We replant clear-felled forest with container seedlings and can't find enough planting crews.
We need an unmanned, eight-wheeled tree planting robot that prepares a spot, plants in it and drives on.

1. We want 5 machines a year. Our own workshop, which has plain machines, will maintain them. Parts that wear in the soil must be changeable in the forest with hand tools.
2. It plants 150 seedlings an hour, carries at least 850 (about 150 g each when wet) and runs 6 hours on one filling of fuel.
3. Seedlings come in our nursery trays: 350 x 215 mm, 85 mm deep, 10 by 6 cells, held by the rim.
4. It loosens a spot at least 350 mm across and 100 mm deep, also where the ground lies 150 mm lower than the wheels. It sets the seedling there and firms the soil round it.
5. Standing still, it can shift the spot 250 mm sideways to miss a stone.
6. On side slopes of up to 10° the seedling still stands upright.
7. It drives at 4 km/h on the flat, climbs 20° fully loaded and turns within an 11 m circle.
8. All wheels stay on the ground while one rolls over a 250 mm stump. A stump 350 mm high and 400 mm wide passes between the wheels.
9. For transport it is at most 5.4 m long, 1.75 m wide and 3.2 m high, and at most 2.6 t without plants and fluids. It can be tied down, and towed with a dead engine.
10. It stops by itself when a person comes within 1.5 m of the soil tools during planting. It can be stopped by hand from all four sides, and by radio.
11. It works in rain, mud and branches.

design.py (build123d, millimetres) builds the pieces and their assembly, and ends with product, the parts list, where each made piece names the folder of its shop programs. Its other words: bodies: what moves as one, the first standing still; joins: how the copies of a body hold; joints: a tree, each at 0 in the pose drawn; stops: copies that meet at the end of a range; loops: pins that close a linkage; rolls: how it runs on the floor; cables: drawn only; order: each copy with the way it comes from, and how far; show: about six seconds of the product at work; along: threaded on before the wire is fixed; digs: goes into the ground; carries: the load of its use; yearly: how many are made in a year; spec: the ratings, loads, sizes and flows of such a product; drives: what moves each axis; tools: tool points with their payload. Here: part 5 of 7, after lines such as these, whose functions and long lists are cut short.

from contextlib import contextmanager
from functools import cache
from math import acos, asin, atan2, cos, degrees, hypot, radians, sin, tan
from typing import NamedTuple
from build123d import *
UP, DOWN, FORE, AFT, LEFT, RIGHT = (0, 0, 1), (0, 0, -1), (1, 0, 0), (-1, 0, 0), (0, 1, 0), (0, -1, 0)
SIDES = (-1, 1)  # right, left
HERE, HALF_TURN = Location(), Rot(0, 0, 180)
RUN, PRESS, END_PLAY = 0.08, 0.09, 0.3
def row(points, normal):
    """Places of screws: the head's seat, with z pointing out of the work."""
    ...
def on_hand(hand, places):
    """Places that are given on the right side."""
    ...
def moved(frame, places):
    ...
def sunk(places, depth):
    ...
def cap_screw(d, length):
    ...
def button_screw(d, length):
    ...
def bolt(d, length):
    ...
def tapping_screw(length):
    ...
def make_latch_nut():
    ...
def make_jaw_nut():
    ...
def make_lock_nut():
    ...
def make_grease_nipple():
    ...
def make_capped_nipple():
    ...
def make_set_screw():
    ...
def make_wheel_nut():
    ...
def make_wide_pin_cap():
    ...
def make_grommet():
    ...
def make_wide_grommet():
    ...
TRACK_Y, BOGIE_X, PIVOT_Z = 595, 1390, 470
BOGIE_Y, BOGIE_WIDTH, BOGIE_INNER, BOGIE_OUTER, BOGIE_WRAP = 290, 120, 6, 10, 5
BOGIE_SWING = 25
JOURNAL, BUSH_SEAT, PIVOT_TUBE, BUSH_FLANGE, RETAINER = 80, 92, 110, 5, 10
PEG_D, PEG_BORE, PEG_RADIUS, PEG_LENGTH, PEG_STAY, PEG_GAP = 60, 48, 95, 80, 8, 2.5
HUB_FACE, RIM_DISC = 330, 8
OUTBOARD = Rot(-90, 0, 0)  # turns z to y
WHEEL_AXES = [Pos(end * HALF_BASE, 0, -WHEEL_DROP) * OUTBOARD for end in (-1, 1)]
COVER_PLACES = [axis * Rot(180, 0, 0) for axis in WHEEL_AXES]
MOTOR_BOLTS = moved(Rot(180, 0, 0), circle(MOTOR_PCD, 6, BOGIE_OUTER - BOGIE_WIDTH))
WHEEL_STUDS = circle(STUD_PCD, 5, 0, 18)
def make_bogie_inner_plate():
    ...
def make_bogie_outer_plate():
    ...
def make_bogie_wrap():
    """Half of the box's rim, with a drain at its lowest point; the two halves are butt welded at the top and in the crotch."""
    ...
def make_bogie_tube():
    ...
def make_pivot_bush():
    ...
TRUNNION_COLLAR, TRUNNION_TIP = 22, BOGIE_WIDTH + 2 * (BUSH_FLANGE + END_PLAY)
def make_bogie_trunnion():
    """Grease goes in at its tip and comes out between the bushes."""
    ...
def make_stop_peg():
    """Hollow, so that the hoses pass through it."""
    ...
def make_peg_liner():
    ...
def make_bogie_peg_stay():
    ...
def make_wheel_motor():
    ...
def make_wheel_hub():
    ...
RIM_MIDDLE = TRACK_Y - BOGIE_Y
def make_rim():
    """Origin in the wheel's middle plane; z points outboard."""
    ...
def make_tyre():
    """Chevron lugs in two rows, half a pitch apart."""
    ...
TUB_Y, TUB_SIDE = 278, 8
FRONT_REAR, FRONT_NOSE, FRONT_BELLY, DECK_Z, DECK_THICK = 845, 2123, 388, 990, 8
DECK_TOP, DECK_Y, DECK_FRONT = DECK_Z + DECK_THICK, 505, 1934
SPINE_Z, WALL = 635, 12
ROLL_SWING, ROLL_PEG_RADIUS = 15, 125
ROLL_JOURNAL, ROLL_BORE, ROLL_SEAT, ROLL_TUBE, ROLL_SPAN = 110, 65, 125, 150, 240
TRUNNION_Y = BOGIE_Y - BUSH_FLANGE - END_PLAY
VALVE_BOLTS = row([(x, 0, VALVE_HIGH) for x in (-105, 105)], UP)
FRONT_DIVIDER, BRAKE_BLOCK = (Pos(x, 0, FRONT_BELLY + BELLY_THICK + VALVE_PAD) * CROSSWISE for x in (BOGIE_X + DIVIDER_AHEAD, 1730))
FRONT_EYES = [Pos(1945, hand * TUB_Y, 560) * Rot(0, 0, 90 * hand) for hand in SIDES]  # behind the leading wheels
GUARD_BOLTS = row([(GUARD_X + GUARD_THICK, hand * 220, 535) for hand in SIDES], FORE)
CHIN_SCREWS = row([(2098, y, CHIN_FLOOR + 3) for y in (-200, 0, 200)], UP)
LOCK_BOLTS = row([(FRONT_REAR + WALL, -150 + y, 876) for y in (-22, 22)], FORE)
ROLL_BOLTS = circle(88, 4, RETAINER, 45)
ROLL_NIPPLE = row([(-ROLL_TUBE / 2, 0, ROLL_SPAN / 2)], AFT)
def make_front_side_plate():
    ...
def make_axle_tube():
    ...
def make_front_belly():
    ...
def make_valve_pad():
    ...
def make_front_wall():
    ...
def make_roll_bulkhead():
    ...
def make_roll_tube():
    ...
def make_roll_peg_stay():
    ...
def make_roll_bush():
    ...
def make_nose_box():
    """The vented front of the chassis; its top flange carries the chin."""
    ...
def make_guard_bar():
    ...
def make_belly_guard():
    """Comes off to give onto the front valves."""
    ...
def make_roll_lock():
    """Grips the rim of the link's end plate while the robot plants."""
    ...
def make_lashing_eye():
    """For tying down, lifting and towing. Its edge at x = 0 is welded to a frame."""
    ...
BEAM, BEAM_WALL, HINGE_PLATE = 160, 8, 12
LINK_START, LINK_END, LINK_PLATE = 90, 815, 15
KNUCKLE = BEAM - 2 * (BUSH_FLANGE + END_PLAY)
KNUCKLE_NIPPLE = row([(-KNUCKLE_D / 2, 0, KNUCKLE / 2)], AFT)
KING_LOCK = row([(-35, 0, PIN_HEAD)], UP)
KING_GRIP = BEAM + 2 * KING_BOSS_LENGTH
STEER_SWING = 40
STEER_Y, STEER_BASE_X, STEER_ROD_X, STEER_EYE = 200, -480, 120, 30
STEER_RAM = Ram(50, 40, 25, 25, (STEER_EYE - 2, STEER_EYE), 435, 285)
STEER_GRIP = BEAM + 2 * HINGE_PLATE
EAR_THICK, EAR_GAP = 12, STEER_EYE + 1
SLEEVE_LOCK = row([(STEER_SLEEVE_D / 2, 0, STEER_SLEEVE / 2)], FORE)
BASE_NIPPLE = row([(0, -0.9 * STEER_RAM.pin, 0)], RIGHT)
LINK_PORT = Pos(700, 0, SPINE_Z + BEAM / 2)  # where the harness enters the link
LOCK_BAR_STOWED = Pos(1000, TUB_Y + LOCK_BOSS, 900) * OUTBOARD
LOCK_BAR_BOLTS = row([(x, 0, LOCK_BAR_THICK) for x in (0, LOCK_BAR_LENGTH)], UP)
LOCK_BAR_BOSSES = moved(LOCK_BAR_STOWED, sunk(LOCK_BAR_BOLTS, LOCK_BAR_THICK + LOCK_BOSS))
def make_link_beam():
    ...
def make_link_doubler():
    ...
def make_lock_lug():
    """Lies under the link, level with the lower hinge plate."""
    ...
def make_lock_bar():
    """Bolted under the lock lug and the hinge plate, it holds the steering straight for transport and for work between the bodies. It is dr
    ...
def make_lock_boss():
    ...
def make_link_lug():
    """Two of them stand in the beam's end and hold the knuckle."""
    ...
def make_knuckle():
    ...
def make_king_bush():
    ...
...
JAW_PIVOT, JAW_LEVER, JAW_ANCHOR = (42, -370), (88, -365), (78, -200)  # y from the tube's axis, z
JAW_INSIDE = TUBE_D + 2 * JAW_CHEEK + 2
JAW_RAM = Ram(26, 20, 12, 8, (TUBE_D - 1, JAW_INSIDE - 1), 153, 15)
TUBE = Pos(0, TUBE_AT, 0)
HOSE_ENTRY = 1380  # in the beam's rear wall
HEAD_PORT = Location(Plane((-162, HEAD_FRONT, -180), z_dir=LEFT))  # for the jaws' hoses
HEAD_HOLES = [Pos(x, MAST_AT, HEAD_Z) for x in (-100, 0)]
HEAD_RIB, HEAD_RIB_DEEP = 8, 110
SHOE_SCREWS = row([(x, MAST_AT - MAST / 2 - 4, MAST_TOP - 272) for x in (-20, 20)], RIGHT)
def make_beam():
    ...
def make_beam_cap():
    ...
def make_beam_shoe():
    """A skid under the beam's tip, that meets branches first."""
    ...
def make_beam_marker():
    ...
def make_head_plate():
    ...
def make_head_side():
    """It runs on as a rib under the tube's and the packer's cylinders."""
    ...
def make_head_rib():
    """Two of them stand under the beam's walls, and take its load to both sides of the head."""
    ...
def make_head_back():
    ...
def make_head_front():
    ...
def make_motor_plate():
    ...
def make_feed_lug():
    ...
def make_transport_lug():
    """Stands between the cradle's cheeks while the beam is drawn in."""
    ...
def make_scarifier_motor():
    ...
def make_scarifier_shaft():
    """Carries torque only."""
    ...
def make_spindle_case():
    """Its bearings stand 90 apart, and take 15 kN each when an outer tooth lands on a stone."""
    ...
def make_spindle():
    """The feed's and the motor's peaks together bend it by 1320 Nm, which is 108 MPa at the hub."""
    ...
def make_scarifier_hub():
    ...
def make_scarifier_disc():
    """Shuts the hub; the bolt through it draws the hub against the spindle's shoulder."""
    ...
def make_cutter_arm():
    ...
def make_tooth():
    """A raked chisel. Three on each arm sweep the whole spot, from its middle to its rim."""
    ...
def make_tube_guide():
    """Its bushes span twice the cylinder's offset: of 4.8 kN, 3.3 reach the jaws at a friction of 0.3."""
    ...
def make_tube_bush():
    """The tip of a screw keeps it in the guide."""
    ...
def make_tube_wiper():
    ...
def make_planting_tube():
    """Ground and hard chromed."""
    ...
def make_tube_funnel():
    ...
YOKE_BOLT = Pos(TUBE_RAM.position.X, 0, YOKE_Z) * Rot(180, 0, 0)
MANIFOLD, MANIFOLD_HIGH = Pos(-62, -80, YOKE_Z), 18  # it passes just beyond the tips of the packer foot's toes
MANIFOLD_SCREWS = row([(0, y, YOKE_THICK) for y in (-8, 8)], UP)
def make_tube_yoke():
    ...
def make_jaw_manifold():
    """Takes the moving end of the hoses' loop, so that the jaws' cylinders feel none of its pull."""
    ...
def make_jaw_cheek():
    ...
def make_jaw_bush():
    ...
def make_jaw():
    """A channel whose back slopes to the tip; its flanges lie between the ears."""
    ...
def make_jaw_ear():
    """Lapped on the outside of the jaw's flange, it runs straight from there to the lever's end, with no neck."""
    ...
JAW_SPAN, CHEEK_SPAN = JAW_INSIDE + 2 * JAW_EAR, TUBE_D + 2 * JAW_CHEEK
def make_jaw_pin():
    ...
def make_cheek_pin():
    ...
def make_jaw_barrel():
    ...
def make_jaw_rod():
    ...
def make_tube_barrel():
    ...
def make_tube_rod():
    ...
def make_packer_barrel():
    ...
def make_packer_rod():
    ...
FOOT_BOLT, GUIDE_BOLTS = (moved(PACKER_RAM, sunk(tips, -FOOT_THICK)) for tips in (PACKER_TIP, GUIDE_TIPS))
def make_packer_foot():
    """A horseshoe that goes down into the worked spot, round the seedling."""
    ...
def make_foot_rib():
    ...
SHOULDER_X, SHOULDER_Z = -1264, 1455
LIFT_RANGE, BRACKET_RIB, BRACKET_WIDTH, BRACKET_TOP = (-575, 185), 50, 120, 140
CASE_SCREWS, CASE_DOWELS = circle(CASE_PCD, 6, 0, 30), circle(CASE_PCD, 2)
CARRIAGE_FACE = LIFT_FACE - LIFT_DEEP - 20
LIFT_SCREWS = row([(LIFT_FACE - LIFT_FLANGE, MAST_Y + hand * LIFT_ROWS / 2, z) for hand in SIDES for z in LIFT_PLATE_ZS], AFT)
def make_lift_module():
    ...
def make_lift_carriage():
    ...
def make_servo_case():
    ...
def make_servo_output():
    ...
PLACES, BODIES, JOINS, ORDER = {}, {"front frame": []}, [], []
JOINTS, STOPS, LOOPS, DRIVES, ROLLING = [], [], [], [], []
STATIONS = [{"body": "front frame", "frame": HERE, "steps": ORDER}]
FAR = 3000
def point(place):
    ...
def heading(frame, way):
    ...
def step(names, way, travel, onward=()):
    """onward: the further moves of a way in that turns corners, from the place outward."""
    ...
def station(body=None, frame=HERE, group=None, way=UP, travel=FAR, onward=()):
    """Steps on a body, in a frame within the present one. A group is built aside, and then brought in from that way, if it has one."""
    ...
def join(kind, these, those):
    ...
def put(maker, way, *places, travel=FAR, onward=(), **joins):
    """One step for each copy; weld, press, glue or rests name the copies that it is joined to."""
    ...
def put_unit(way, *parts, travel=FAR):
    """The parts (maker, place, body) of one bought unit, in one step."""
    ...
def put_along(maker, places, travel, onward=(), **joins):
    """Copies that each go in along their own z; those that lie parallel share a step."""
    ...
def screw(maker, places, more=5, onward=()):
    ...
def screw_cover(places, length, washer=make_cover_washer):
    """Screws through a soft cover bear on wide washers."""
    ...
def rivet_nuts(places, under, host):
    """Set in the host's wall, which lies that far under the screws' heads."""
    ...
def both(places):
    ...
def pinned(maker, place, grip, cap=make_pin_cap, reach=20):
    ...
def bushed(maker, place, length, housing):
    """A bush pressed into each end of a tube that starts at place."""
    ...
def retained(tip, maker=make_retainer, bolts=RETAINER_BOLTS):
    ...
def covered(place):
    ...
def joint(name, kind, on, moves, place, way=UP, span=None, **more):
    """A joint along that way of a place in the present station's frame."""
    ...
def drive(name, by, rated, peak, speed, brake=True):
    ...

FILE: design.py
def swinging_ram(name, makers, ram, base, end, axis, on, pushes, way, swing):
    """A cylinder that swings on its base pin, and closes a loop at its rod's pin."""
    line = Vector(end) - Vector(base)
    foot, tip = (Location(Plane(p, x_dir=line, z_dir=axis)) for p in (base, end))
    names = put_unit(way, (makers[0], foot, name + " barrel"), (makers[1], tip, name + " rod"), travel=300)
    joint(name + " barrel", "hinge", on, name + " barrel", foot, span=(-swing, swing))
    joint(name + " rod", "slide", name + " barrel", name + " rod", tip, FORE, (ram.closed - line.length, ram.closed + ram.stroke - line.length))
    frame = STATIONS[-1]["frame"] * tip
    LOOPS.append({"between": [name + " rod", pushes], "at": point(frame), "axis": heading(frame, UP)})
    return names


def outward(hand):
    return Rot(-90 * hand, 0, 0)


ALONG_X, ALONG_Y = Rot(0, 90, 0), Rot(0, 0, 90)
HAND = {-1: "right", 1: "left"}
PEGS = {}


def tub(side_maker, x):
    """The side plates of a frame with its axle; gives the plates' names."""
    plates = []
    axle = put(make_axle_tube, UP, Pos(x, TRUNNION_COLLAR - TRUNNION_Y, PIVOT_Z) * OUTBOARD)
    for hand in SIDES:
        peg_place = Pos(x, hand * (BOGIE_Y + BOGIE_INNER + 8 - PEG_LENGTH), PIVOT_Z + PEG_RADIUS) * outward(hand)
        stay = put(make_bogie_peg_stay, UP, on_skin((x, peg_place.position.Y + hand * 4, PIVOT_Z), (0, hand, 0)), weld=axle)
        stub = put(make_bogie_trunnion, (0, hand, 0), Pos(x, hand * TRUNNION_Y, PIVOT_Z) * outward(hand), weld=axle)
        plate = put(side_maker, (0, hand, 0), Pos(0, hand * (TUB_Y - TUB_SIDE / 2), 0), weld=stub)
        put_along(make_grease_nipple, [Pos(x, hand * (TRUNNION_Y + TRUNNION_TIP), PIVOT_Z) * outward(hand)], 20, press=stub)
        PEGS[x, hand] = put(make_stop_peg, (0, hand, 0), peg_place, weld=plate + stay)
        put(make_peg_liner, (0, hand, 0), peg_place, glue=PEGS[x, hand])
        plates += plate
    return plates


def sleeve_place(x, hand, up):
    """A steering sleeve above or below a cylinder's eye, with its set screw facing out."""
    inner = EAR_GAP / 2 + (EAR_THICK if x == STEER_ROD_X else 0)
    return Location(Plane((x, hand * STEER_Y, SPINE_Z + up * inner), x_dir=(0, hand, 0), z_dir=(0, 0, up)))


# ---------------------------------------------------------------- frames

with station(group="front frame"):
    sides = tub(make_front_side_plate, BOGIE_X)
    wall = put(make_front_wall, AFT, weld=sides)
    roll_place = Pos(FRONT_REAR, 0, SPINE_Z) * ALONG_X
    roll_tube = put(make_roll_tube, AFT, roll_place, weld=wall)
    stay = put(make_roll_peg_stay, UP, on_skin((FRONT_REAR + WALL + 28, 0, SPINE_Z), FORE), weld=roll_tube)
    put(make_roll_bulkhead, FORE, Pos(FRONT_REAR + ROLL_SPAN - WALL, 0, SPINE_Z), weld=sides + roll_tube, travel=100)
    roll_peg = put(make_stop_peg, AFT, Pos(LINK_END + 2, 0, SPINE_Z + ROLL_PEG_RADIUS) * ALONG_X, weld=wall + stay)
    put(make_peg_liner, AFT, Pos(LINK_END + 2, 0, SPINE_Z + ROLL_PEG_RADIUS) * ALONG_X, glue=roll_peg)
    put(make_valve_pad, UP, FRONT_DIVIDER, BRAKE_BLOCK, weld=put(make_front_belly, DOWN, weld=sides))
    for hand, plate, eye in zip(SIDES, sides, FRONT_EYES):
        put(make_lashing_eye, (0, hand, 0), eye, weld=[plate])
    put(make_lock_boss, LEFT, *LOCK_BAR_BOSSES, weld=sides[1:])
    put(make_guard_bar, FORE, weld=sides)
    rivet_nuts(CHIN_SCREWS, FORMED, put(make_nose_box, FORE, weld=sides))
    put(make_front_deck, UP, weld=sides)
    bushed(make_roll_bush, roll_place, ROLL_SPAN, roll_tube)
    put_along(make_grease_nipple, moved(roll_place, ROLL_NIPPLE), 20, press=roll_tube)

with station("centre link", group="centre link", way=AFT):
    beam = put(make_link_beam, UP, Pos(LINK_START, 0, SPINE_Z))
    lugs = put(make_link_lug, AFT, Pos(0, 0, SPINE_Z - BEAM / 2 + BEAM_WALL), Pos(0, 0, SPINE_Z + BEAM / 2 - BEAM_WALL - 15), weld=beam)
    knuckle_place = Pos(0, 0, SPINE_Z - KNUCKLE / 2)
    knuckle = put(make_knuckle, UP, knuckle_place, weld=lugs)
    for hand in SIDES:
        for up in (-1, 1):
            ear = put(make_steering_ear, (0, hand, 0), Pos(0, 0, SPINE_Z + up * (EAR_GAP + EAR_THICK) / 2) * Rot(90 - 90 * hand, 0, 0), weld=beam)
            put(make_steering_sleeve, (0, hand, 0), sleeve_place(STEER_ROD_X, hand, up), weld=ear)
    put(make_link_doubler, UP, Pos(0, 0, SPINE_Z + BEAM / 2), weld=beam)
    put(make_lock_lug, DOWN, Pos(0, 0, SHELF_Z), weld=beam)
    end_plate = put(make_link_end_plate, FORE, Pos(LINK_END, 0, SPINE_Z), weld=beam)
    put(make_roll_journal, FORE, Pos(LINK_END + ROLL_COLLAR, 0, SPINE_Z) * ALONG_X, weld=end_plate)
    bushed(make_king_bush, knuckle_place, KNUCKLE, knuckle)
    put_along(make_grease_nipple, moved(knuckle_place, KNUCKLE_NIPPLE), 20, press=knuckle)
    put_along(make_wide_grommet, [LINK_PORT], 20, glue=beam)
with station("centre link"):
    retained(Pos(LINK_END + ROLL_COLLAR + ROLL_TIP, 0, SPINE_Z) * ALONG_X, make_roll_retainer, ROLL_BOLTS)
joint("frame roll", "hinge", "front frame", "centre link", Pos(FRONT_REAR, 0, SPINE_Z), FORE, (-ROLL_SWING, ROLL_SWING), holds_by="load")  # the ground sets it, and the calliper locks it for planting
STOPS += [{"joint": "frame roll", "at": end * ROLL_SWING, "between": end_plate + roll_peg} for end in (-1, 1)]
put(make_roll_lock, UP)
screw(bolt(10, 30), LOCK_BOLTS, onward=[(120, 0, 0), (0, 0, 300)])

with station("rear frame", group="rear frame", way=AFT):
    sides = tub(make_rear_side_plate, -BOGIE_X)
    put(make_lashing_eye, AFT, *REAR_EYES, weld=put(make_tail_plate, AFT, weld=sides))
    wall = put(make_rear_wall, UP, weld=sides)
    put(make_valve_pad, UP, REAR_DIVIDER, REAR_VALVES, weld=put(make_rear_belly, DOWN, weld=sides))
    shelf = put(make_hinge_plate, UP, Pos(0, 0, SHELF_Z), weld=sides + wall)
    beam = put(make_rear_beam, UP, Pos(REAR_WALL_X, 0, SPINE_Z), weld=shelf + wall)
    top = put(make_hinge_plate, UP, Pos(0, 0, SPINE_Z + BEAM / 2), weld=beam)
    for up, plate in ((-1, shelf), (1, top)):
        put(make_king_boss, (0, 0, up), Pos(0, 0, SPINE_Z + up * BEAM / 2) * Rot(90 - 90 * up, 0, 0), weld=plate)
        for hand in SIDES:
            put(make_steering_sleeve, (0, hand, 0), sleeve_place(STEER_BASE_X, hand, up), weld=plate)
    put(make_rear_deck, UP, weld=sides)
    put_along(make_grommet, STEERING_PORTS, 20, glue=wall)
    put_along(make_wide_grommet, [Pos(RISER_X, 0, BEARER_Z)], 20, glue=top)
    for x in BEARER_XS:
        bearer = put(make_store_bearer, UP, Pos(x, -BEARER_LENGTH / 2, BEARER_Z + BEARER_HIGH / 2) * ALONG_Y, weld=top)
        put(make_store_foot, UP, *[Pos(x, hand * STORE_FEET_Y, BEARER_Z + BEARER_HIGH) for hand in SIDES], weld=bearer)
with station("rear frame"):
    king = Pos(0, 0, SPINE_Z - KING_GRIP / 2) * Rot(180, 0, 0)
    pinned(make_king_pin, king, KING_GRIP, make_wide_pin_cap)
    screw(cap_screw(8, 16), moved(king, KING_LOCK))
joint("steering", "hinge", "centre link", "rear frame", Pos(0, 0, SPINE_Z), UP, (-STEER_SWING, STEER_SWING))
for hand in SIDES:
    name, axis = HAND[hand] + " steering", (0, 0, -hand)
    base, end = ((x, hand * STEER_Y, SPINE_Z) for x in (STEER_BASE_X, STEER_ROD_X))
    ram = swinging_ram(name, (make_steering_barrel, make_steering_rod), STEER_RAM, base, end, axis, "rear frame", "centre link", (0, hand, 0), 15)
    with station(name + " barrel", Location(Plane(base, x_dir=FORE, z_dir=axis))):
        put_along(make_capped_nipple, BASE_NIPPLE, 20, press=ram[:1])
    for body, x in (("rear frame", STEER_BASE_X), ("centre link", STEER_ROD_X)):
        with station(body):
            pinned(make_steering_pin, Pos(x, hand * STEER_Y, SHELF_Z) * Rot(180, 0, 0), STEER_GRIP)
            put_along(make_set_screw, [sleeve_place(x, hand, up) * SLEEVE_LOCK[0] for up in (-1, 1)], 20)
put_along(make_lock_bar, [LOCK_BAR_STOWED], 50)
screw(bolt(16, 25), moved(LOCK_BAR_STOWED, LOCK_BAR_BOLTS))
drive("steering", ram, 5500, 7200, 15)  # 22.6 + 13.8 kN at 180 bar, on levers of 113 to 232 mm; of the two cylinders only the left one is named

# ---------------------------------------------------------------- bogies and wheels

BOGIES = {}
for end, frame_body in ((1, "front frame"), (-1, "rear frame")):
    for hand in SIDES:
        name = f"{frame_body.split()[0]} {HAND[hand]} bogie"
        pivot = Pos(end * BOGIE_X, hand * BOGIE_Y, PIVOT_Z)
        place = BOGIES[name] = pivot * Rot(0, 0, 90 - 90 * hand)
        wheels = [name.replace("bogie", "leading wheel" if k * hand > 0 else "trailing wheel") for k in (-1, 1)]
        with station(name, place, name, LEFT):
            with station(group=name + " box"):
                outer = put(make_bogie_outer_plate, LEFT)
                bearing = put(make_bogie_tube, RIGHT, OUTBOARD, weld=outer)
                middle = Pos(0, (BOGIE_WIDTH + BOGIE_INNER - BOGIE_OUTER) / 2, 0)
                wraps = put(make_bogie_wrap, RIGHT, middle, middle * HALF_TURN, weld=outer)
                inner = put(make_bogie_inner_plate, RIGHT, weld=wraps + bearing)
            bushed(make_pivot_bush, OUTBOARD, BOGIE_WIDTH, bearing)
            for wheel, axis, cover in zip(wheels, WHEEL_AXES, COVER_PLACES):
                motor = put_unit(LEFT, (make_wheel_motor, axis), (make_wheel_hub, axis, wheel))
                screw(cap_screw(12, 25), moved(axis, MOTOR_BOLTS))
                covered(cover)
                joint(wheel, "hinge", name, wheel, axis * Pos(0, 0, RIM_MIDDLE), (0, 0, hand))
                drive(wheel, motor, 730, 915, 228)  # 255 cm3 at 200 and 250 bar
        with station(frame_body):
            retained(pivot * outward(hand) * Pos(0, 0, BOGIE_WIDTH + BUSH_FLANGE + END_PLAY))
        joint(name, "hinge", frame_body, name, pivot, RIGHT, (-BOGIE_SWING, BOGIE_SWING), holds_by="load")  # the ground sets it
        STOPS += [{"joint": name, "at": k * BOGIE_SWING, "between": inner + PEGS[end * BOGIE_X, hand]} for k in (-1, 1)]
        for wheel, axis in zip(wheels, WHEEL_AXES):
            with station(wheel, place * axis):
                _, tyre = put_unit(UP, (make_rim, Pos(0, 0, RIM_MIDDLE)), (make_tyre, Pos(0, 0, RIM_MIDDLE) * Rot(90 + 90 * hand, 0, 0)))
                put_along(make_wheel_nut, moved(Pos(0, 0, HUB_FACE + RIM_DISC), WHEEL_STUDS), 30)
                ROLLING.append([wheel, tyre])
put(make_belly_guard, FORE)
screw(bolt(12, 20), GUARD_BOLTS)

# ---------------------------------------------------------------- planting unit

with station("rear frame"):
    slew_place = Pos(SLEW_X, 0, REAR_DECK_TOP)
    slew = put_unit(UP, (make_slew_case, slew_place), (make_slew_ring, slew_place, "turret"))
    screw(cap_screw(12, 35), SLEW_BOLTS)
    put(make_flow_divider, UP, REAR_DIVIDER)
    put(make_rear_valve_block, UP, REAR_VALVES)
    screw(cap_screw(8, 85), moved(REAR_DIVIDER, VALVE_BOLTS) + moved(REAR_VALVES, VALVE_BOLTS))
    with station(group="shroud front"):
        rivet_nuts(HATCH_SCREWS, SHROUD_SHEET + HATCH_SEAL, put(make_shroud_front, UP))
    screw(button_screw(6, 10), both(SHROUD_FRONT_SCREWS))
    with station(group="shroud hatch"):
        put(make_hatch_seal, DOWN, glue=put(make_shroud_hatch, UP))
    screw(button_screw(6, 20), HATCH_SCREWS)
joint("slew", "hinge", "rear frame", "turret", slew_place, UP, (-SLEW_SWING, SLEW_SWING))  # while the head is down, the controller keeps it from 0 to 42 degrees, between the rear tyres
drive("slew", slew, 1500, 2600, 30)

with station("turret", group="planting unit"):
    with station(group="turret"):
        base = put(make_turret_base, UP)
        sides = put(make_turret_side, UP, *[Pos(0, hand * (TURRET_Y - TURRET_SIDE / 2), 0) for hand in SIDES], weld=base)
        put(make_turret_chin, AFT, weld=sides)
        back = put(make_turret_back, AFT, weld=sides)
        anchor = Pos(ARM_X + FORK_X, *TILT_ANCHOR) * ALONG_X
        put(make_turret_gusset, UP, weld=back + sides[1:] + put(make_anchor_boss, AFT, anchor, weld=back))
        bulkhead = put(make_turret_bulkhead, UP, Pos(TILT_TUBE_X + TILT_SPAN - WALL, 0, TILT_Z), weld=sides)
        tilt_place = Pos(TILT_TUBE_X, 0, TILT_Z) * ALONG_X
        tilt_tube = put(make_tilt_tube, AFT, tilt_place, weld=back + bulkhead)
        hood = put(make_turret_hood, (1, 0, 0.3), weld=sides)
    bushed(make_pivot_bush, tilt_place, TILT_SPAN, tilt_tube)
    put_along(make_grease_nipple, moved(tilt_place, TILT_NIPPLE), 20, press=tilt_tube)
    put_along(make_grommet, [TURRET_PORT], 20, glue=hood)

    with station("cradle", ARM, "cradle", AFT):
        sleeve = put(make_sleeve, UP, Pos(0, MAST_AT, SLEEVE_FOOT) * ALONG_BEAM)
        cheeks = put(make_feed_cheek, RIGHT, *[Pos(hand * (FEED_GAP + CHEEK) / 2, 0, 0) for hand in SIDES], weld=sleeve)
        back = put(make_feed_back, RIGHT, weld=cheeks)
        put(make_feed_cap, UP, weld=cheeks + back)
        shelf = put(make_valve_shelf, RIGHT, weld=back)
        duct = put(make_hose_duct, LEFT, Pos(0, MAST_AT + (SLEEVE + DUCT_HIGH) / 2, DUCT_FOOT) * ALONG_BEAM, weld=sleeve)
        web = put(make_cradle_web, AFT, weld=sleeve + duct)
        chute = put(make_chute_back, AFT, weld=web)
        cheeks = [put(make_chute_cheek, (hand, 0, 0), Pos(hand * (CHUTE_GAP + 5) / 2, 0, 0), weld=chute)[0] for hand in SIDES]
        put(make_chute_mouth, LEFT, weld=cheeks)
        plate = put(make_cradle_plate, FORE, weld=sleeve + shelf)
        put(make_tilt_trunnion, FORE, Pos(TILT_SHOULDER, 0, 0) * ALONG_X, weld=plate)
        put(make_fork_cheek, FORE, weld=put(make_fork_spacer, FORE, Pos(CRADLE_X + PLATE, *FORK_SPACER) * ALONG_X, weld=plate))
        for pad in PADS:
            put_along(make_wear_pad, [pad], 12, [(0, 0, 200 if pad.position.Z > 0 else -200)], press=sleeve)
    with station("cradle", ARM):
        retained(Pos(TILT_SHOULDER + TILT_SPAN + 2 * (BUSH_FLANGE + END_PLAY), 0, 0) * ALONG_X)
    covered(TURRET_COVERS[0])
    joint("tilt", "hinge", "turret", "cradle", tilt_place, DOWN, (0, TILT_TRAVEL))
    ram = swinging_ram("tilt", (make_tilt_barrel, make_tilt_rod), TILT_RAM, (ARM_X + TILT_PLANE, *TILT_ANCHOR), (ARM * Pos(TILT_PLANE, 0, CRANK)).position, FORE, "turret", "cradle", (0, 0.15, 1), 12)
    drive("tilt", ram, 4200, 7500, 25)  # 38 kN, at 180 bar on the rod side and 120 on the other, on a lever of 110 to 200 mm
    pinned(make_anchor_pin, anchor * Pos(0, 0, -TILT_EYE - 1) * Rot(180, 0, 0), ANCHOR_GRIP, make_wide_pin_cap)

    with station("cradle", ARM):
        pinned(make_crank_pin, CRANK_PIN, CRANK_GRIP, make_wide_pin_cap, 15)
        screw(cap_screw(8, 16), moved(CRANK_PIN, CRANK_LOCK))
        feed_eyes = [Location(Plane((0, FEED_AT, z), x_dir=DOWN, z_dir=AFT)) for z in (FEED_TOP, FEED_FOOT)]
        ram = put_unit(DOWN, (make_feed_barrel, feed_eyes[0]), (make_feed_rod, feed_eyes[1], "beam"))
        pinned(make_feed_pin, feed_eyes[0] * Pos(0, 0, FEED_GAP / 2 + CHEEK), FEED_GRIP)
        stowed = Location(Plane((-FEED_GRIP / 2, TRANSPORT_Y, TRANSPORT_STOWED_Z), x_dir=UP, z_dir=AFT))
        put(make_pin_clip, UP, stowed * Pos(0, 0, CLIP_Z), travel=40, clamp=put_along(make_transport_pin, [stowed], 100))
        joint("feed", "slide", "cradle", "beam", Pos(0, MAST_AT, 0), DOWN, (0, FEED))
        drive("feed", ram, 3000, 7500, 400)  # its relief is set to 60 bar
        put(make_valve_block, RIGHT, ARM_VALVES)
        screw(cap_screw(8, 85), moved(ARM_VALVES, VALVE_BOLTS))
        with station(group="valve hood", way=RIGHT):
            put(make_valve_hood_side, RIGHT, Pos(VALVE_HOOD_X[0], 0, 0), Pos(VALVE_HOOD_X[1] - 2, 0, 0), weld=put(make_valve_hood, RIGHT))
        screw(button_screw(6, 10), VALVE_HOOD_SCREWS)

        with station("beam", group="beam", way=DOWN):
            with station(group="head"):
                plate = put(make_head_plate, UP)
                put_along(make_wide_grommet, HEAD_HOLES, 20, glue=plate)
                beam = put(make_beam, UP, Pos(0, MAST_AT, HEAD_Z) * ALONG_BEAM, weld=plate)
                put(make_beam_cap, UP, Pos(0, MAST_AT, MAST_TOP), weld=beam)
                guide_place = Pos(0, TUBE_AT, HEAD_UNDER)
                guide = put(make_tube_guide, UP, guide_place, weld=plate)
                put(make_feed_lug, DOWN, *[Pos(hand * (FEED_GAP + CHEEK) / 2, 0, 0) for hand in SIDES], weld=plate)
                put(make_transport_lug, UP, weld=plate)
                ribs = put(make_head_rib, DOWN, *[Pos(0, MAST_AT + hand * (MAST - HEAD_RIB) / 2, 0) for hand in SIDES], weld=plate)
                sides = put(make_head_side, DOWN, Pos(HEAD_X[0], 0, 0), Pos(HEAD_X[1] - HEAD_SIDE, 0, 0), weld=plate + ribs)
                head_back = put(make_head_back, DOWN, weld=sides)
                head_front = put(make_head_front, DOWN, weld=sides)
                put(make_motor_plate, DOWN, weld=sides + head_back + head_front)
            put_along(make_beam_marker, [Pos(0, MAST_AT, MAST_TOP + 8)], 30)
            put_along(make_grommet, [HEAD_PORT], 20, glue=head_front)
            bushes = bushed(make_tube_bush, guide_place, GUIDE_LENGTH, guide)
            screw(button_screw(5, 8), moved(guide_place, GUIDE_SCREWS))
            for end, seat in zip((Rot(180, 0, 0), Pos(0, 0, GUIDE_LENGTH)), bushes):
                put_along(make_tube_wiper, [guide_place * end * Pos(0, 0, TUBE_FLANGE)], 20, press=[seat])
            with station(frame=SCARIFIER):
                with station(group="scarifier drive"):
                    put_unit(UP, (make_spindle_case, HERE), (make_spindle, PARKED, "scarifier"))
                    motor = put_unit(DOWN, (make_scarifier_motor, SPINDLE_TOP), (make_scarifier_shaft, PARKED * SPINDLE_TOP, "scarifier"))
                    screw(cap_screw(10, 25), moved(SPINDLE_TOP, SPINDLE_MOTOR_BOLTS))
                screw(cap_screw(12, 25), SCARIFIER_BOLTS)
                with station("scarifier", PARKED):
                    with station(group="cutter"):
                        put(make_cutter_arm, UP, *CUTTER_ARMS, weld=put(make_scarifier_disc, UP, weld=put(make_scarifier_hub, UP, Pos(0, 0, HUB_START))))
                    screw(bolt(12, 35), [Pos(0, 0, DISC_Z + DISC_THICK)])
                    for arm in CUTTER_ARMS:
                        with station(frame=arm):
                            put(make_tooth, AFT, *ARM_TEETH, travel=TOOTH_LENGTH)
                    screw(bolt(10, 20), [tooth * b for tooth in TEETH for b in TOOTH_BOLTS])
                joint("scarifier", "hinge", "beam", "scarifier", HERE)
                drive("scarifier", motor, 300, 400, 900, False)
            ram = put_unit(UP, (make_tube_barrel, TUBE_RAM), (make_tube_rod, TUBE_RAM, "planting tube"))
            screw(cap_screw(6, 22), moved(TUBE_RAM, RAM_SCREWS))
            joint("tube stroke", "slide", "beam", "planting tube", TUBE, DOWN, (0, TUBE_STROKE))
            drive("tube stroke", ram, 3000, 4800, 300)  # its relief is set to 60 bar
            with station("planting tube", TUBE, "planting tube", DOWN):
                pipe = put(make_planting_tube, UP, Pos(0, 0, TUBE_FOOT))
                yoke = put(make_tube_yoke, DOWN, weld=pipe)
                for hand in SIDES:
                    cheek = put(make_jaw_cheek, (hand, 0, 0), Pos(hand * (TUBE_D + JAW_CHEEK) / 2, 0, 0), weld=pipe + yoke)
                    put_along(make_jaw_bush, row([(hand * CHEEK_SPAN / 2, way * JAW_PIVOT[0], JAW_PIVOT[1]) for way in SIDES], (hand, 0, 0)), 20, press=cheek)
                for name, place in (("outer jaw", HERE), ("inner jaw", HALF_TURN)):
                    with station(name, place, name, (0, 0.3, -1)):
                        put(make_jaw_ear, UP, *[Pos(hand * (JAW_INSIDE + JAW_EAR) / 2, 0, 0) for hand in SIDES], weld=put(make_jaw, UP))
                    with station(frame=place):
                        joint(name, "hinge", "planting tube", name, Pos(0, *JAW_PIVOT), FORE, (0, JAW_SWING))
                        ram = swinging_ram(name, (make_jaw_barrel, make_jaw_rod), JAW_RAM, (0, *JAW_ANCHOR), (0, *JAW_LEVER), FORE, "planting tube", name, LEFT, 5)
                        drive(name, ram, 160, 165, 20)  # 3.6 kN on 46 mm: 0.85 kN at the tip
                        for spot, maker, span, body in ((JAW_PIVOT, make_jaw_pin, JAW_SPAN, name), (JAW_LEVER, make_jaw_pin, JAW_SPAN, name), (JAW_ANCHOR, make_cheek_pin, CHEEK_SPAN, None)):
                            with station(body):
                                put_along(maker, row([(-span / 2, *spot)], AFT), span + 20)
                                put_along(make_jaw_nut, row([(span / 2, *spot)], FORE), 25)
                put(make_jaw_manifold, AFT, MANIFOLD, travel=100)
                screw(cap_screw(6, 20), moved(MANIFOLD, MANIFOLD_SCREWS))
            with station("planting tube", TUBE):
                screw(bolt(10, 25), [YOKE_BOLT])
                put(make_tube_funnel, UP, Pos(0, 0, TUBE_TOP), glue=pipe)
            ram = put_unit(UP, (make_packer_barrel, PACKER_RAM), (make_packer_rod, PACKER_RAM, "packer"))
            screw(cap_screw(6, 22), moved(PACKER_RAM, RAM_SCREWS))
            with station("packer"):
                with station(group="packer foot", way=DOWN):
                    put(make_foot_rib, UP, *[Pos(hand * (FOOT_HALF - 3), 0, 0) for hand in SIDES], weld=put(make_packer_foot, UP))
                screw(bolt(10, 25), FOOT_BOLT)
                screw(bolt(12, 30), GUIDE_BOLTS)
            joint("packer", "slide", "beam", "packer", PACKER_RAM, DOWN, (0, PACKER_STROKE))
            drive("packer", ram, 1000, 1600, 200)  # its relief is set to 20 bar
        with station("beam"):
            put_along(make_wide_grommet, row([(-MAST / 2, MAST_AT, HOSE_ENTRY)], AFT), 20, glue=beam)
            rivet_nuts(SHOE_SCREWS, 4, beam)
            put(make_beam_shoe, RIGHT)
            screw(button_screw(6, 20), SHOE_SCREWS)
            pinned(make_feed_pin, feed_eyes[1] * Pos(0, 0, FEED_GAP / 2 + CHEEK), FEED_GRIP, reach=60)
with station("turret"):
    screw(cap_screw(12, 35), TURRET_BOLTS, 450)
    covered(TURRET_COVERS[1])

with station("rear frame"):
    for hand, maker in zip(SIDES, (make_right_shroud_skirt, make_left_shroud_skirt)):
        with station(group=HAND[hand] + " shroud half", way=(0, hand, 0), travel=SHROUD_SLIDE, onward=[(0, 0, 110), (0, hand * FAR, 0)]):
            put(make_shroud_lid, UP, Pos(0, 0, SHROUD_TOP + SHROUD_SHEET / 2) * Rot(90 - 90 * hand, 0, 0), weld=put(maker, UP))
    screw(button_screw(6, 10), both(SHROUD_SCREWS))

# ---------------------------------------------------------------- engine bay and hood


def fit_board(place, maker=make_valve_board, screws=BOARD_SCREWS, spacers=True):
    if spacers:
        put_along(make_board_spacer, moved(place, sunk(screws, BOARD_THICK)), 20)
    put_along(maker, [place * Pos(0, 0, BOARD_LIFT)], 60)
    screw(cap_screw(3, 8), moved(place * Pos(0, 0, BOARD_LIFT), screws))


def fit_pod(place):
    put_along(make_camera_pod, [place], 50)
    screw(tapping_screw(13), moved(place, POD_SCREWS))
    put_along(make_camera, [place * POD_CAMERA], 60)
    screw(tapping_screw(13), moved(place * POD_CAMERA, sunk(CAMERA_SCREWS, 36)))


def fit_stop(floor, thick=4):
    """A stop button through a floor of that thickness. Its knob is drawn fast to its collar"""
    with station(frame=floor):
        put_unit(UP, (make_stop_collar, HERE), (make_stop_knob, HERE), travel=100)
        put(make_stop_contacts, DOWN, Pos(0, 0, -thick), travel=40)


def fit_bezel(place):
    put_along(make_stop_bezel, [place], 50)
    screw(tapping_screw(13), moved(place, BEZEL_SCREWS))
    fit_stop(place * Pos(0, 0, -10))


def hang_door(name, door, places, fixed, post, latches):
    """Screws hinges behind a fixed panel by the leaf on that hand, and the door to their other leaves. It shuts against the post."""
    on = STATIONS[-1]["body"]
    for place in places:
        with station(frame=place):
            leaves = put_unit((-fixed, 0, 0), *[(leaf, HERE, on if hand == fixed else name) for hand, leaf in zip(SIDES, (make_hinge_pin_leaf, make_hinge_eye_leaf))], travel=100)
            screw(button_screw(5, 8), LEAF_SCREWS[fixed])
    with station(name):
        step(["@" + name], heading(places[0], UP), FAR)
        screw(button_screw(5, 8), [place * s for place in places for s in LEAF_SCREWS[-fixed]])
    joint(name, "hinge", on, name, places[0] * Pos(0, 0, 4), (0, fixed, 0), (0, DOOR_SWING), holds_by=leaves, after={latch: LATCH_SWING for latch in latches})
    STOPS.extend([{"joint": name, "at": 0, "between": door + post}, {"joint": name, "at": DOOR_SWING, "between": leaves}])


def ribbed_door(maker, hand, skin_y, x, heights):
    door = put(maker, UP)
    put(make_door_rib, (0, -hand, 0), *[Pos(x, hand * (skin_y - SKIN - DOOR_RIB / 2), z) for z in heights], glue=door)
    return door


def fit_latch(name, place, door, nuts):
    """The keeper goes on the door and the latch beside it, with nuts where they sit on thin sheet."""
    on = STATIONS[-1]["body"]
    with station(door, place):
        put(make_latch_keeper, UP, travel=50)
    with station(frame=place):
        parts = put_unit(UP, (make_latch_base, HERE), (make_latch_lever, HERE, name), travel=50)
        joint(name, "hinge", on, name, LATCH_PIVOT, LEFT, (0, LATCH_SWING), holds_by=parts)
    STOPS.extend({"joint": name, "at": end, "between": parts} for end in (0, LATCH_SWING))
    for body, screws in ((door, KEEPER_SCREWS), (on, LATCH_SCREWS)):
        with station(body):
            screw(button_screw(4, 10), moved(place, screws), 60)
            if nuts:  # they are brought down inside, before the roof is on
                put_along(make_latch_nut, [place * p * Rot(180, 0, 0) for p in sunk(screws, 2 + SKIN)], 120, [(0, -place.position.Y / 4, 0), (0, 0, FAR)])


put(make_flow_divider, UP, FRONT_DIVIDER)
put(make_brake_block, UP, BRAKE_BLOCK)
screw(cap_screw(8, 85), moved(FRONT_DIVIDER, VALVE_BOLTS) + moved(BRAKE_BLOCK, VALVE_BOLTS))
put_along(make_engine_mount, MOUNTS, 30)
with station(frame=ENGINE, group="power pack"):
    put(make_engine, UP)
    put(make_drive_pump, AFT)
    screw(bolt(12, 35), PUMP_BOLTS)
    put(make_gear_pump, AFT)
    screw(bolt(10, 30), GEAR_PUMP_BOLTS)
put_along(make_lock_nut, moved(Pos(0, 0, MOUNT_HIGH + ENGINE_FOOT), MOUNTS), 30)
for k, place in enumerate(TANKS):
    with station(frame=place, group=("oil tank", "diesel tank")[k]):
        floor = put(make_tank_floor, UP)
        walls = put((make_outlet_wall, make_tank_wall)[k], UP, weld=floor)
        walls += put(make_tank_wall, UP, HALF_TURN, weld=floor + walls)
        lid = put(make_tank_lid, UP, weld=walls)
        put(make_filler, UP, Pos(100, 0, TANK_HIGH), weld=lid)
        put(make_tank_fitting, UP, TANK_PORTS[0], weld=lid)
        put((make_return_filter, make_tank_fitting)[k], UP, TANK_PORTS[1], weld=lid)
        put_along(make_suction_fitting, (TANK_OUTLETS, [])[k], 150, weld=walls[:1])
    screw(bolt(8, 12), moved(place, TANK_BOLTS))
put(make_battery_frame, UP, STRAP)
put(make_battery, UP, *BATTERIES)
with station(group="battery strap"):
    put(make_battery_pad, DOWN, STRAP, glue=put(make_battery_strap, UP, STRAP))
screw(bolt(8, 20), moved(STRAP, STRAP_BOLTS))
put(make_isolator, UP, ISOLATOR)
screw(button_screw(6, 12), moved(ISOLATOR, ISOLATOR_SCREWS), 100)
with station(frame=CONTROL_BOX):
    put(make_control_box, UP)
    screw(button_screw(6, 12), CONTROL_BOX_SCREWS)
    fit_board(HERE, spacers=False)
    put(make_control_box_lid, UP)
    screw(cap_screw(4, 12), LID_SCREWS)
put(make_silencer, UP, MUFFLER)
screw(bolt(8, 20), moved(MUFFLER, MUFFLER_BOLTS))
for hand in SIDES:
    put(make_hood_sill, (0, hand, 0), Pos(SILL_MIDDLE, 0, 0) * Rot(0, 0, 90 + 90 * hand) * Pos(-SILL_MIDDLE, 0, 0))
screw_cover(both(SILL_SCREWS), 10)
put(make_chin, FORE, CHIN)
screw_cover(CHIN_SCREWS, 20)

with station(group="hood frame"):
    bearers = put(make_hood_bearer, UP, *[Pos(x, HOOD_TUBE / 2 - HOOD_TUBE_Y, DECK_TOP + HOOD_BEARER_HIGH / 2) * ALONG_Y for x in HOOD_BEARER_XS[:1]])
    rails, front_posts, rear_posts, drilled = [], [], {}, []
    for hand, slant_maker, rail_maker in ((-1, make_right_hood_slant, make_right_hood_rail), (1, make_left_hood_slant, make_left_hood_rail)):
        aside, out = Pos(0, hand * HOOD_TUBE_Y, 0), (0, hand, 0)
        post = rear_posts[hand] = put(make_hood_rear_post, out, aside * HOOD_REAR_POST, weld=bearers)
        put(make_post_lug, FORE, HOOD_SWITCHES[hand], weld=post)
        rail = put(rail_maker, out, aside * HOOD_RAIL, weld=post)
        strut = put(slant_maker, out, aside * HOOD_SLANT, weld=rail)
        pillar = put(make_hood_front_post, out, aside * HOOD_FRONT_POST * Rot(90 + 90 * hand, 0, 0), weld=strut)
        stay = put(make_cooler_stay, FORE, Location(Plane((HOOD_POST_X, hand * COOLER_STAY_END, COOLER_STAY_Z), x_dir=out, z_dir=FORE)), weld=pillar)
        front_posts += pillar
        rails += rail
        drilled += [(on_hand(hand, screws), SKIN, host) for screws, host in ((BACK_SCREWS, post), (STRIP_SCREWS, rail), (BROW_SCREWS, strut), (NOSE_SCREWS, pillar))]
        drilled.append(([COOLER_STAY_SCREWS[hand > 0]], 5, stay))
    bearer = put(make_hood_bearer, DOWN, Pos(HOOD_POST_X, HOOD_TUBE / 2 - HOOD_TUBE_Y, DECK_TOP + HOOD_BEARER_HIGH / 2) * ALONG_Y, weld=front_posts)
    with station(frame=HOOD_ROOF):
        foot = HOOD_ROOF_HIGH - FORMED - ROOF_POST
        for x in HOOD_BOW_XS:
            bow = put(make_hood_bow, UP, Pos(x, HOOD_TUBE / 2 - HOOD_TUBE_Y, foot - HOOD_TUBE / 2) * ALONG_Y, weld=rails)
            put(make_roof_post, UP, *[Pos(x, hand * 400, foot) for hand in SIDES], weld=bow)
    for holes in [*drilled, (COOLER_BOLTS, 5, bearer)]:
        rivet_nuts(*holes)
screw(cap_screw(8, 12), HOOD_BOLTS[:2], HOOD_BEARER_HIGH + 20, [(-250, 0, 0)])
screw(cap_screw(8, 12), HOOD_BOLTS[2:], HOOD_BEARER_HIGH)
put(make_cooler, FORE)
screw(cap_screw(6, 20), COOLER_BOLTS + COOLER_STAY_SCREWS)
with station(group="baffle", way=FORE, travel=12, onward=[(0, 0, FAR)]):
    baffle = put(make_cooler_baffle, FORE)
    put(make_baffle_seal, FORE, glue=baffle)
    put_along(make_grommet, BAFFLE_PORT, 20, glue=baffle)
screw(button_screw(6, 10), BAFFLE_SCREWS)
put_along(make_door_switch, HOOD_SWITCHES.values(), 30)
screw(cap_screw(6, 25), [place * DOOR_SWITCH_SCREW for place in HOOD_SWITCHES.values()])
with station(group="hood back", way=AFT, travel=300):
    put(make_latch_packer, AFT, *HOOD_LATCHES.values(), weld=put(make_hood_back, AFT))
screw(button_screw(6, 16), both(BACK_SCREWS))

with station(group="nose", way=FORE):
    nose = put(make_nose_panel, FORE)
    for hand, floor in zip(SIDES, NOSE_STOPS):
        over = Pos(0, 0, STOP_Z) * Rot(90 - 90 * hand, 0, 0) * Pos(0, 0, -STOP_Z)
        put(make_stop_cup, AFT, over, glue=nose)
        put(make_stop_light, FORE, over, glue=put(make_stop_frame, FORE, over, glue=nose))
        put(make_stop_plate, AFT, floor * Pos(0, 0, -4), travel=40)
        screw(button_screw(4, 8), moved(floor, STOP_SCREWS), 80)
        fit_stop(floor, 4 + STOP_PLATE)
    with station(frame=SCANNER):
        put(make_scanner_well, DOWN)
        put(make_scanner_bezel, UP)
        screw(tapping_screw(16), SCANNER_SCREWS)
        put(make_scanner_cheeks, UP)
        screw(tapping_screw(13), CHEEK_SCREWS)
        visor = put(make_scanner_visor, UP)
        screw(tapping_screw(13), VISOR_SCREWS)
        put(make_work_lamp, UP, glue=visor)
        with station(group="scanner bracket"):
            put(make_scanner_rib, UP, *[Pos(hand * 14, 0, 0) for hand in SIDES], weld=put(make_scanner_bracket, UP))
        screw(tapping_screw(13), SCANNER_FOOT_SCREWS)
        put(make_scanner, UP)
        screw(cap_screw(5, 12), SCANNER_BOLTS)
screw(button_screw(6, 16), both(NOSE_SCREWS))
strips = []
for hand, maker in zip(SIDES, (make_right_hood_strip, make_left_hood_strip)):
    with station(group=HAND[hand] + " hood strip", way=(0, hand, tan(radians(TAIL_PIPE_RISE)))):
        strips += put(maker, UP)
        fit_pod(HOOD_PODS[hand])
screw(button_screw(6, 16), both(STRIP_SCREWS))
put(make_hood_light, UP, glue=put(make_hood_trim, UP, glue=nose + strips))
put(make_brow_panel, FORE)
screw(button_screw(6, 16), both(BROW_SCREWS))
put(make_hood_roof, UP, HOOD_ROOF)
screw_cover(HOOD_ROOF_SCREWS, 12)
for hand, maker in zip(SIDES, (make_right_hood_door, make_left_hood_door)):
    name, latch = HAND[hand] + " hood door", HAND[hand] + " hood latch"
    with station(name, group=name, way=None):
        door = ribbed_door(maker, hand, HOOD_Y, HOOD_RIB_X, HOOD_RIB_ZS)
        put(make_keeper_lug, AFT, HOOD_LATCHES[hand], weld=door)
    hang_door(name, door, HOOD_HINGES[hand], -hand, rear_posts[hand], [latch])
    fit_latch(latch, HOOD_LATCHES[hand], name, nuts=False)

# ---------------------------------------------------------------- store


def post_place(x, y, facing):
    return Location(Plane((x, y, POST_FOOT), x_dir=UP, z_dir=facing))


def cross_place(x, length, z):
    return Pos(x, -length / 2, z) * ALONG_Y

with station("rear frame"):
    with station(group="store"):
        with station(group="cage"):
            floor_z, top_z = POST_FOOT - CROSS_HIGH / 2, POST_TOP + POST / 2
            crosses = put(make_floor_cross, UP, cross_place(CROSS_XS[1], CROSS_LENGTH, floor_z))
            sleepers = put(make_sleeper, DOWN, *[Pos(0, hand * STORE_FEET_Y, 0) * SLEEPER for hand in SIDES], weld=crosses)
            for k, place in enumerate(sunk(STORE_BOLTS, SLEEPER_HIGH)):
                put(make_crush_sleeve, DOWN, place, weld=[sleepers[k % 2]])
            crosses[:0] = put(make_floor_cross, UP, cross_place(CROSS_XS[0], CROSS_LENGTH, floor_z), weld=sleepers)
            crosses += put(make_floor_cross, UP, *[cross_place(x, CROSS_LENGTH, floor_z) for x in CROSS_XS[2:]], weld=sleepers)
            front_cross = put(make_front_floor_cross, UP, cross_place(FRONT_POST_X - 4, FRONT_CROSS_LENGTH, floor_z), weld=sleepers)
            bearers = put(make_table_bearer, UP, *[cross_place(x, TABLE_BEARER_LENGTH, floor_z) for x in TABLE_BEARER_XS], weld=sleepers)
            floor = put(make_floor_plate, UP, weld=crosses[1:3] + bearers)
            posts = {hand: [put(make_store_post, UP, post_place(x, hand * POST_Y, (0, hand, 0)), weld=[cross])[0] for x, cross in zip(SIDE_POST_XS, crosses[:2] + crosses[3:])] for hand in SIDES}
            masts = put(make_store_post, UP, *[post_place(REAR_POST_X, hand * MAST_Y, AFT) for hand in SIDES], weld=crosses[:1])
            fronts = put(make_store_front_post, UP, *[post_place(FRONT_POST_X, hand * FRONT_POST_Y, FORE) for hand in SIDES], weld=front_cross)
            put(make_seam_lug, FORE, *[Location(Plane(p.position, x_dir=DOWN, z_dir=FORE)) for p in sunk(SEAM_SCREWS, SKIN)], weld=fronts[:1])
            put(make_lift_plate, AFT, *[on_skin((STORE_REAR + SKIN, MAST_Y, z), AFT) for z in LIFT_PLATE_ZS], weld=masts[1:])
            with station(group="cabinet", way=RIGHT):
                cabinet = put(make_cabinet, UP)
                walls = [put(make_cabinet_side, (end, 0, 0), Pos(x - end * CABINET_WALL / 2, 0, 0), weld=cabinet) for end, x in zip((-1, 1), CABINET_INSIDE)]
            for wall, post in zip(walls, posts[-1]):
                join("weld", wall, [post])
            rear_top = put(make_rear_top_cross, UP, cross_place(REAR_POST_X, 2 * POST_Y + POST, top_z), weld=masts + [posts[hand][0] for hand in SIDES])
            front_top = put(make_front_top_cross, UP, cross_place(FRONT_POST_X, FRONT_CROSS_LENGTH, top_z), weld=fronts)
            rails = {}
            for hand in SIDES:
                rail = rails[hand] = put(make_top_rail, UP, Pos(REAR_POST_X + POST / 2, hand * RAIL_Y, top_z), weld=rear_top + posts[hand][1:])
                corner = put(make_corner_plate, UP, Pos(0, 0, CAGE_TOP + 2) * Rot(90 - 90 * hand, 0, 0), weld=rail + front_top)
                put(make_front_roof_post, UP, Pos(ROOF_POST_X, hand * ROOF_POST_Y, CAGE_TOP + 4), weld=corner)
            ribs = put(make_canopy_rib, UP, *[Pos(CANOPY_BAR_X + CANOPY_BAR / 2, y, top_z) for y in RIB_YS], weld=rear_top)
            canopy_bar = put(make_canopy_bar, AFT, cross_place(CANOPY_BAR_X, 1000, top_z), weld=ribs)
            for y, rib in zip(RIB_YS, ribs):
                for maker, x in zip((make_long_canopy_post, make_middle_canopy_post, make_short_canopy_post), CANOPY_POST_XS):
                    put(maker, UP, Pos(x, y, CAGE_TOP), weld=[rib])
            for camera, guard, rib in zip(CAMERA_LUGS, GUARD_LUGS, ribs[::2]):
                put(make_camera_lug, UP, camera, weld=[rib])
                put(make_guard_lug, UP, guard, weld=[rib])
            for hand, mast in zip(SIDES, masts):
                put(make_post_lug, (0, -hand, 0), *[bar * Pos(0, hand * (MAST_Y - POST / 2), 0) * Rot(0, 0, 90 + 90 * hand) for bar in TRAY_BARS], travel=100, weld=[mast])
                put(make_post_lug, AFT, DOOR_SWITCHES[hand], travel=100, weld=posts[hand][2:])
        for k, sleeper in enumerate(sleepers):
            rivet_nuts(PAN_SCREWS[k::2], FORMED, [sleeper])
        for hand in SIDES:
            rivet_nuts([p for p in RAIL_NUTS if hand * p.position.Y > 0], 0, rails[hand])
        skin_screws = SIDE_SCREWS[-1] + SIDE_SCREWS[1] + both(LOCK_SCREWS + BAND_SCREWS + MAST_SCREWS) + REAR_SCREWS + FRONT_SCREWS + FRONT_BAND_SCREWS
        for post, place in zip(posts[-1] + posts[1] + masts + fronts, PLACES[make_store_post.title] + PLACES[make_store_front_post.title]):
            rivet_nuts([p for p in skin_screws if abs((place.inverse() * p).position.Y) < 1 and 0 < (place.inverse() * p).position.Z < POST], SKIN, [post])
        put_along(make_wide_grommet, [in_cabinet(CABINET_GLAND)], 20, glue=cabinet)
        put_along(make_wide_grommet, [FLOOR_PORT], 20, glue=floor)
        put(make_store_pan, DOWN, PAN)
        screw_cover(PAN_SCREWS, 20)
    screw(cap_screw(16, 120), STORE_BOLTS)

    put(make_computer, UP, COMPUTER)
    screw(button_screw(6, 10), moved(COMPUTER, COMPUTER_SCREWS))
    with station(frame=TABLE):
        table = put_unit(UP, (make_table_case, HERE), (make_table_ring, HERE, "carousel"))
        screw(cap_screw(8, 20), TABLE_BOLTS)
        with station("carousel", group="carousel"):
            column = put(make_column, UP, Pos(0, 0, COLUMN_FOOT - TABLE.position.Z), weld=put(make_column_foot, UP))
            levels = [Pos(0, 0, z - TABLE.position.Z) for z in SHELF_ZS]
            shelves = []
            for height in levels:
                shelves += put(make_shelf, UP, height, weld=column)
                for place in RIB_PLACES:
                    put(make_shelf_rib, heading(place, FORE), height * place, weld=column + shelves[-1:])
            put(make_column_head, UP, Pos(0, 0, COLUMN_TOP - TABLE.position.Z), weld=column)
            for shelf, height in zip(shelves, levels):
                for place in TRAY_PLACES:
                    put(make_tray, UP, height * place, travel=TRAY_DEEP + 10, onward=[place.position], rests=[shelf])
        with station("carousel"):
            screw(cap_screw(8, 25), COLUMN_BOLTS, 1000)
        joint("carousel", "hinge", "rear frame", "carousel", HERE)
        drive("carousel", table, 30, 80, 30)
    with station(group="bearing carrier"):
        put(make_bearing_carrier, UP)
        put(make_column_bearing, UP, COLUMN_BEARING)
        screw(cap_screw(8, 25), moved(COLUMN_BEARING, BEARING_BOLTS))
        put_along(make_lock_nut, [COLUMN_BEARING * p * Rot(180, 0, 0) for p in sunk(BEARING_BOLTS, 12 + CARRIER_WALL)], 20)
    screw(button_screw(6, 16), CARRIER_SCREWS)
    for k, place in enumerate(BOWS):
        with station(frame=place, group=f"roof bow {k + 1}"):
            rivet_nuts(BOW_SCREWS, FORMED, put(make_roof_bow, UP))
        screw(button_screw(6, 16), moved(place, BOW_FEET))
    for place in CAMERA_LUGS:
        put_along(make_camera, [place * GROUND_CAMERA], 80)
        screw(cap_screw(4, 12), moved(place * GROUND_CAMERA, sunk(CAMERA_SCREWS, 36)), 60, [(-FAR, 0, 0)])
    for place in GUARD_LUGS:
        put_along(make_guard_scanner, [place * GUARD_SCANNER], 80)
        screw(button_screw(6, 12), moved(place * GUARD_SCANNER, GUARD_SCREWS))
    put(make_tray_bar, AFT, *TRAY_BARS, travel=300)
    screw(button_screw(6, 12), [bar * s for bar in TRAY_BARS for s in TRAY_BAR_SCREWS], onward=[(-300, 0, 0)])
    put_along(make_door_switch, DOOR_SWITCHES.values(), 30)
    screw(cap_screw(6, 25), [place * DOOR_SWITCH_SCREW for place in DOOR_SWITCHES.values()])
    for maker, *heights in ((make_servo_drive, *DRIVE_ZS), (make_buffer, BUFFER_Z), (make_contactor_unit, CONTACTORS_Z), (make_converter, CONVERTER_Z), (make_safety_relay, RELAY_Z), (make_fuse_box, FUSES_Z)):
        places = [in_cabinet(z) for z in heights]
        put_along(maker, places, 250)
        screw(cap_screw(4, 8), [place * s for place in places for s in MODULE_SCREWS])
    for place in REAR_BOARDS:
        fit_board(place)

    front_panel = put(make_store_front, FORE, travel=200)
    screw(button_screw(6, 16), FRONT_SCREWS)
    front_band = put(make_front_band, FORE, travel=200)
    screw(button_screw(6, 16), FRONT_BAND_SCREWS)
    for hand, side_maker, door_maker, band_maker, trim_maker, light_maker in (
            (-1, make_right_store_side, make_right_store_door, make_right_band, make_right_store_trim, make_right_store_light),
            (1, make_left_store_side, make_left_store_door, make_left_band, make_left_store_trim, make_left_store_light)):
        out = (0, hand, 0)
        way, travel, *onward = ((-1, 1, 0), 100) if hand > 0 else (RIGHT, SEAM_LUG, (-75, 0, 0))  # the right one slides over the seam lugs last
        with station(group=HAND[hand] + " store side", way=way, travel=travel, onward=[*onward, (0, hand * FAR, 0)]):
            panel = put(side_maker, UP)
            for place in [REAR_STOPS[hand]] + [STORE_STOPS[hand]] * (hand < 0):
                fit_bezel(place)
        screw(button_screw(6, 16), SIDE_SCREWS[hand] + on_hand(hand, MAST_SCREWS + (LOCK_SCREWS if hand > 0 else REAR_SCREWS)))
        name, latches = HAND[hand] + " store door", [f"{HAND[hand]} {height} latch" for height, _ in zip(("lower", "upper", "top"), LATCHES[hand])]
        with station(name, group=name, way=None):
            door = ribbed_door(door_maker, hand, STORE_Y, STORE_RIB_X, [z for z in STORE_RIB_ZS if z < STORE_DOOR_TOPS[hand]])
            put(make_door_handle, out, HANDLES[hand], glue=door)
            if hand > 0:
                fit_bezel(STORE_STOPS[hand])
        hang_door(name, door, STORE_HINGES[hand], hand, posts[hand][2:], latches)
        for latch, place in zip(latches, LATCHES[hand]):
            fit_latch(latch, place, name, nuts=True)
        with station(group=HAND[hand] + " band", way=out):
            band = put(band_maker, UP)
            fit_pod(STORE_PODS[hand])
        join("glue", band, canopy_bar)
        screw(button_screw(6, 16), on_hand(hand, BAND_SCREWS))
        put(light_maker, out, glue=put(trim_maker, out, glue=panel + band + front_panel + front_band))
    screw(button_screw(6, 10), SEAM_SCREWS)
    with station(group="cabinet door", way=RIGHT):
        door = put(make_cabinet_door, UP)
        for way, z in ((DOWN, CABINET_Z[0] - SKIN), (UP, CABINET_Z[1])):
            put(make_cabinet_door_end, way, Pos(0, 0, z), weld=door)
        put(make_door_sleeve, LEFT, *LOCK_SCREWS, weld=door)
        put(make_cabinet_seal, LEFT, glue=door)
    put_along(make_thumb_screw, CABINET_FACE[:2], 50)
    screw(button_screw(6, 40), CABINET_FACE[2:])
    roofs = put(make_store_roof, UP, Pos(0, 0, STORE_EAVE)) + put(make_canopy_roof, UP, CANOPY_ROOF)
    put(make_roof_tape, UP, Pos(STORE_REAR, 0, STORE_EAVE + STORE_ROOF_HIGH), glue=roofs)
    screw_cover(STORE_ROOF_SCREWS, 20, make_roof_washer)
    screw_cover(ROOF_POST_SCREWS + CANOPY_SCREWS, 12, make_roof_washer)
    put(make_antenna, UP, ANTENNA)
    put_along(make_wheel_nut, [ANTENNA * Pos(0, 0, -FORMED - SKIN) * Rot(180, 0, 0)], 500, [(0, 300, 0), (-800, 0, 0)])

    lift = put_unit(AFT, (make_lift_module, HERE), (make_lift_carriage, HERE, "picker carriage"), travel=150)
    screw(cap_screw(8, 25), LIFT_SCREWS, 70)
joint("picker lift", "slide", "rear frame", "picker carriage", Pos(CARRIAGE_FACE, MAST_Y, SHOULDER_Z), UP, LIFT_RANGE, after={"shoulder": -110, "wrist": 160})  # swung clear of the turret
drive("picker lift", lift, 700, 2000, 300)  # 1.27 Nm on a lead of 10

# ---------------------------------------------------------------- picker


def fit_servo(name, place, on, moves, bend, span, makers=(make_servo_case, make_servo_output), torques=(25, 55)):
    with station(on, place):
        servo = put_unit(DOWN, (makers[0], HERE), (makers[1], Rot(0, 0, bend), moves), travel=200)
        screw(cap_screw(5, 16), CASE_SCREWS)
        joint(name, "hinge", on, moves, HERE, UP, span)
        drive(name, servo, *torques, 120)
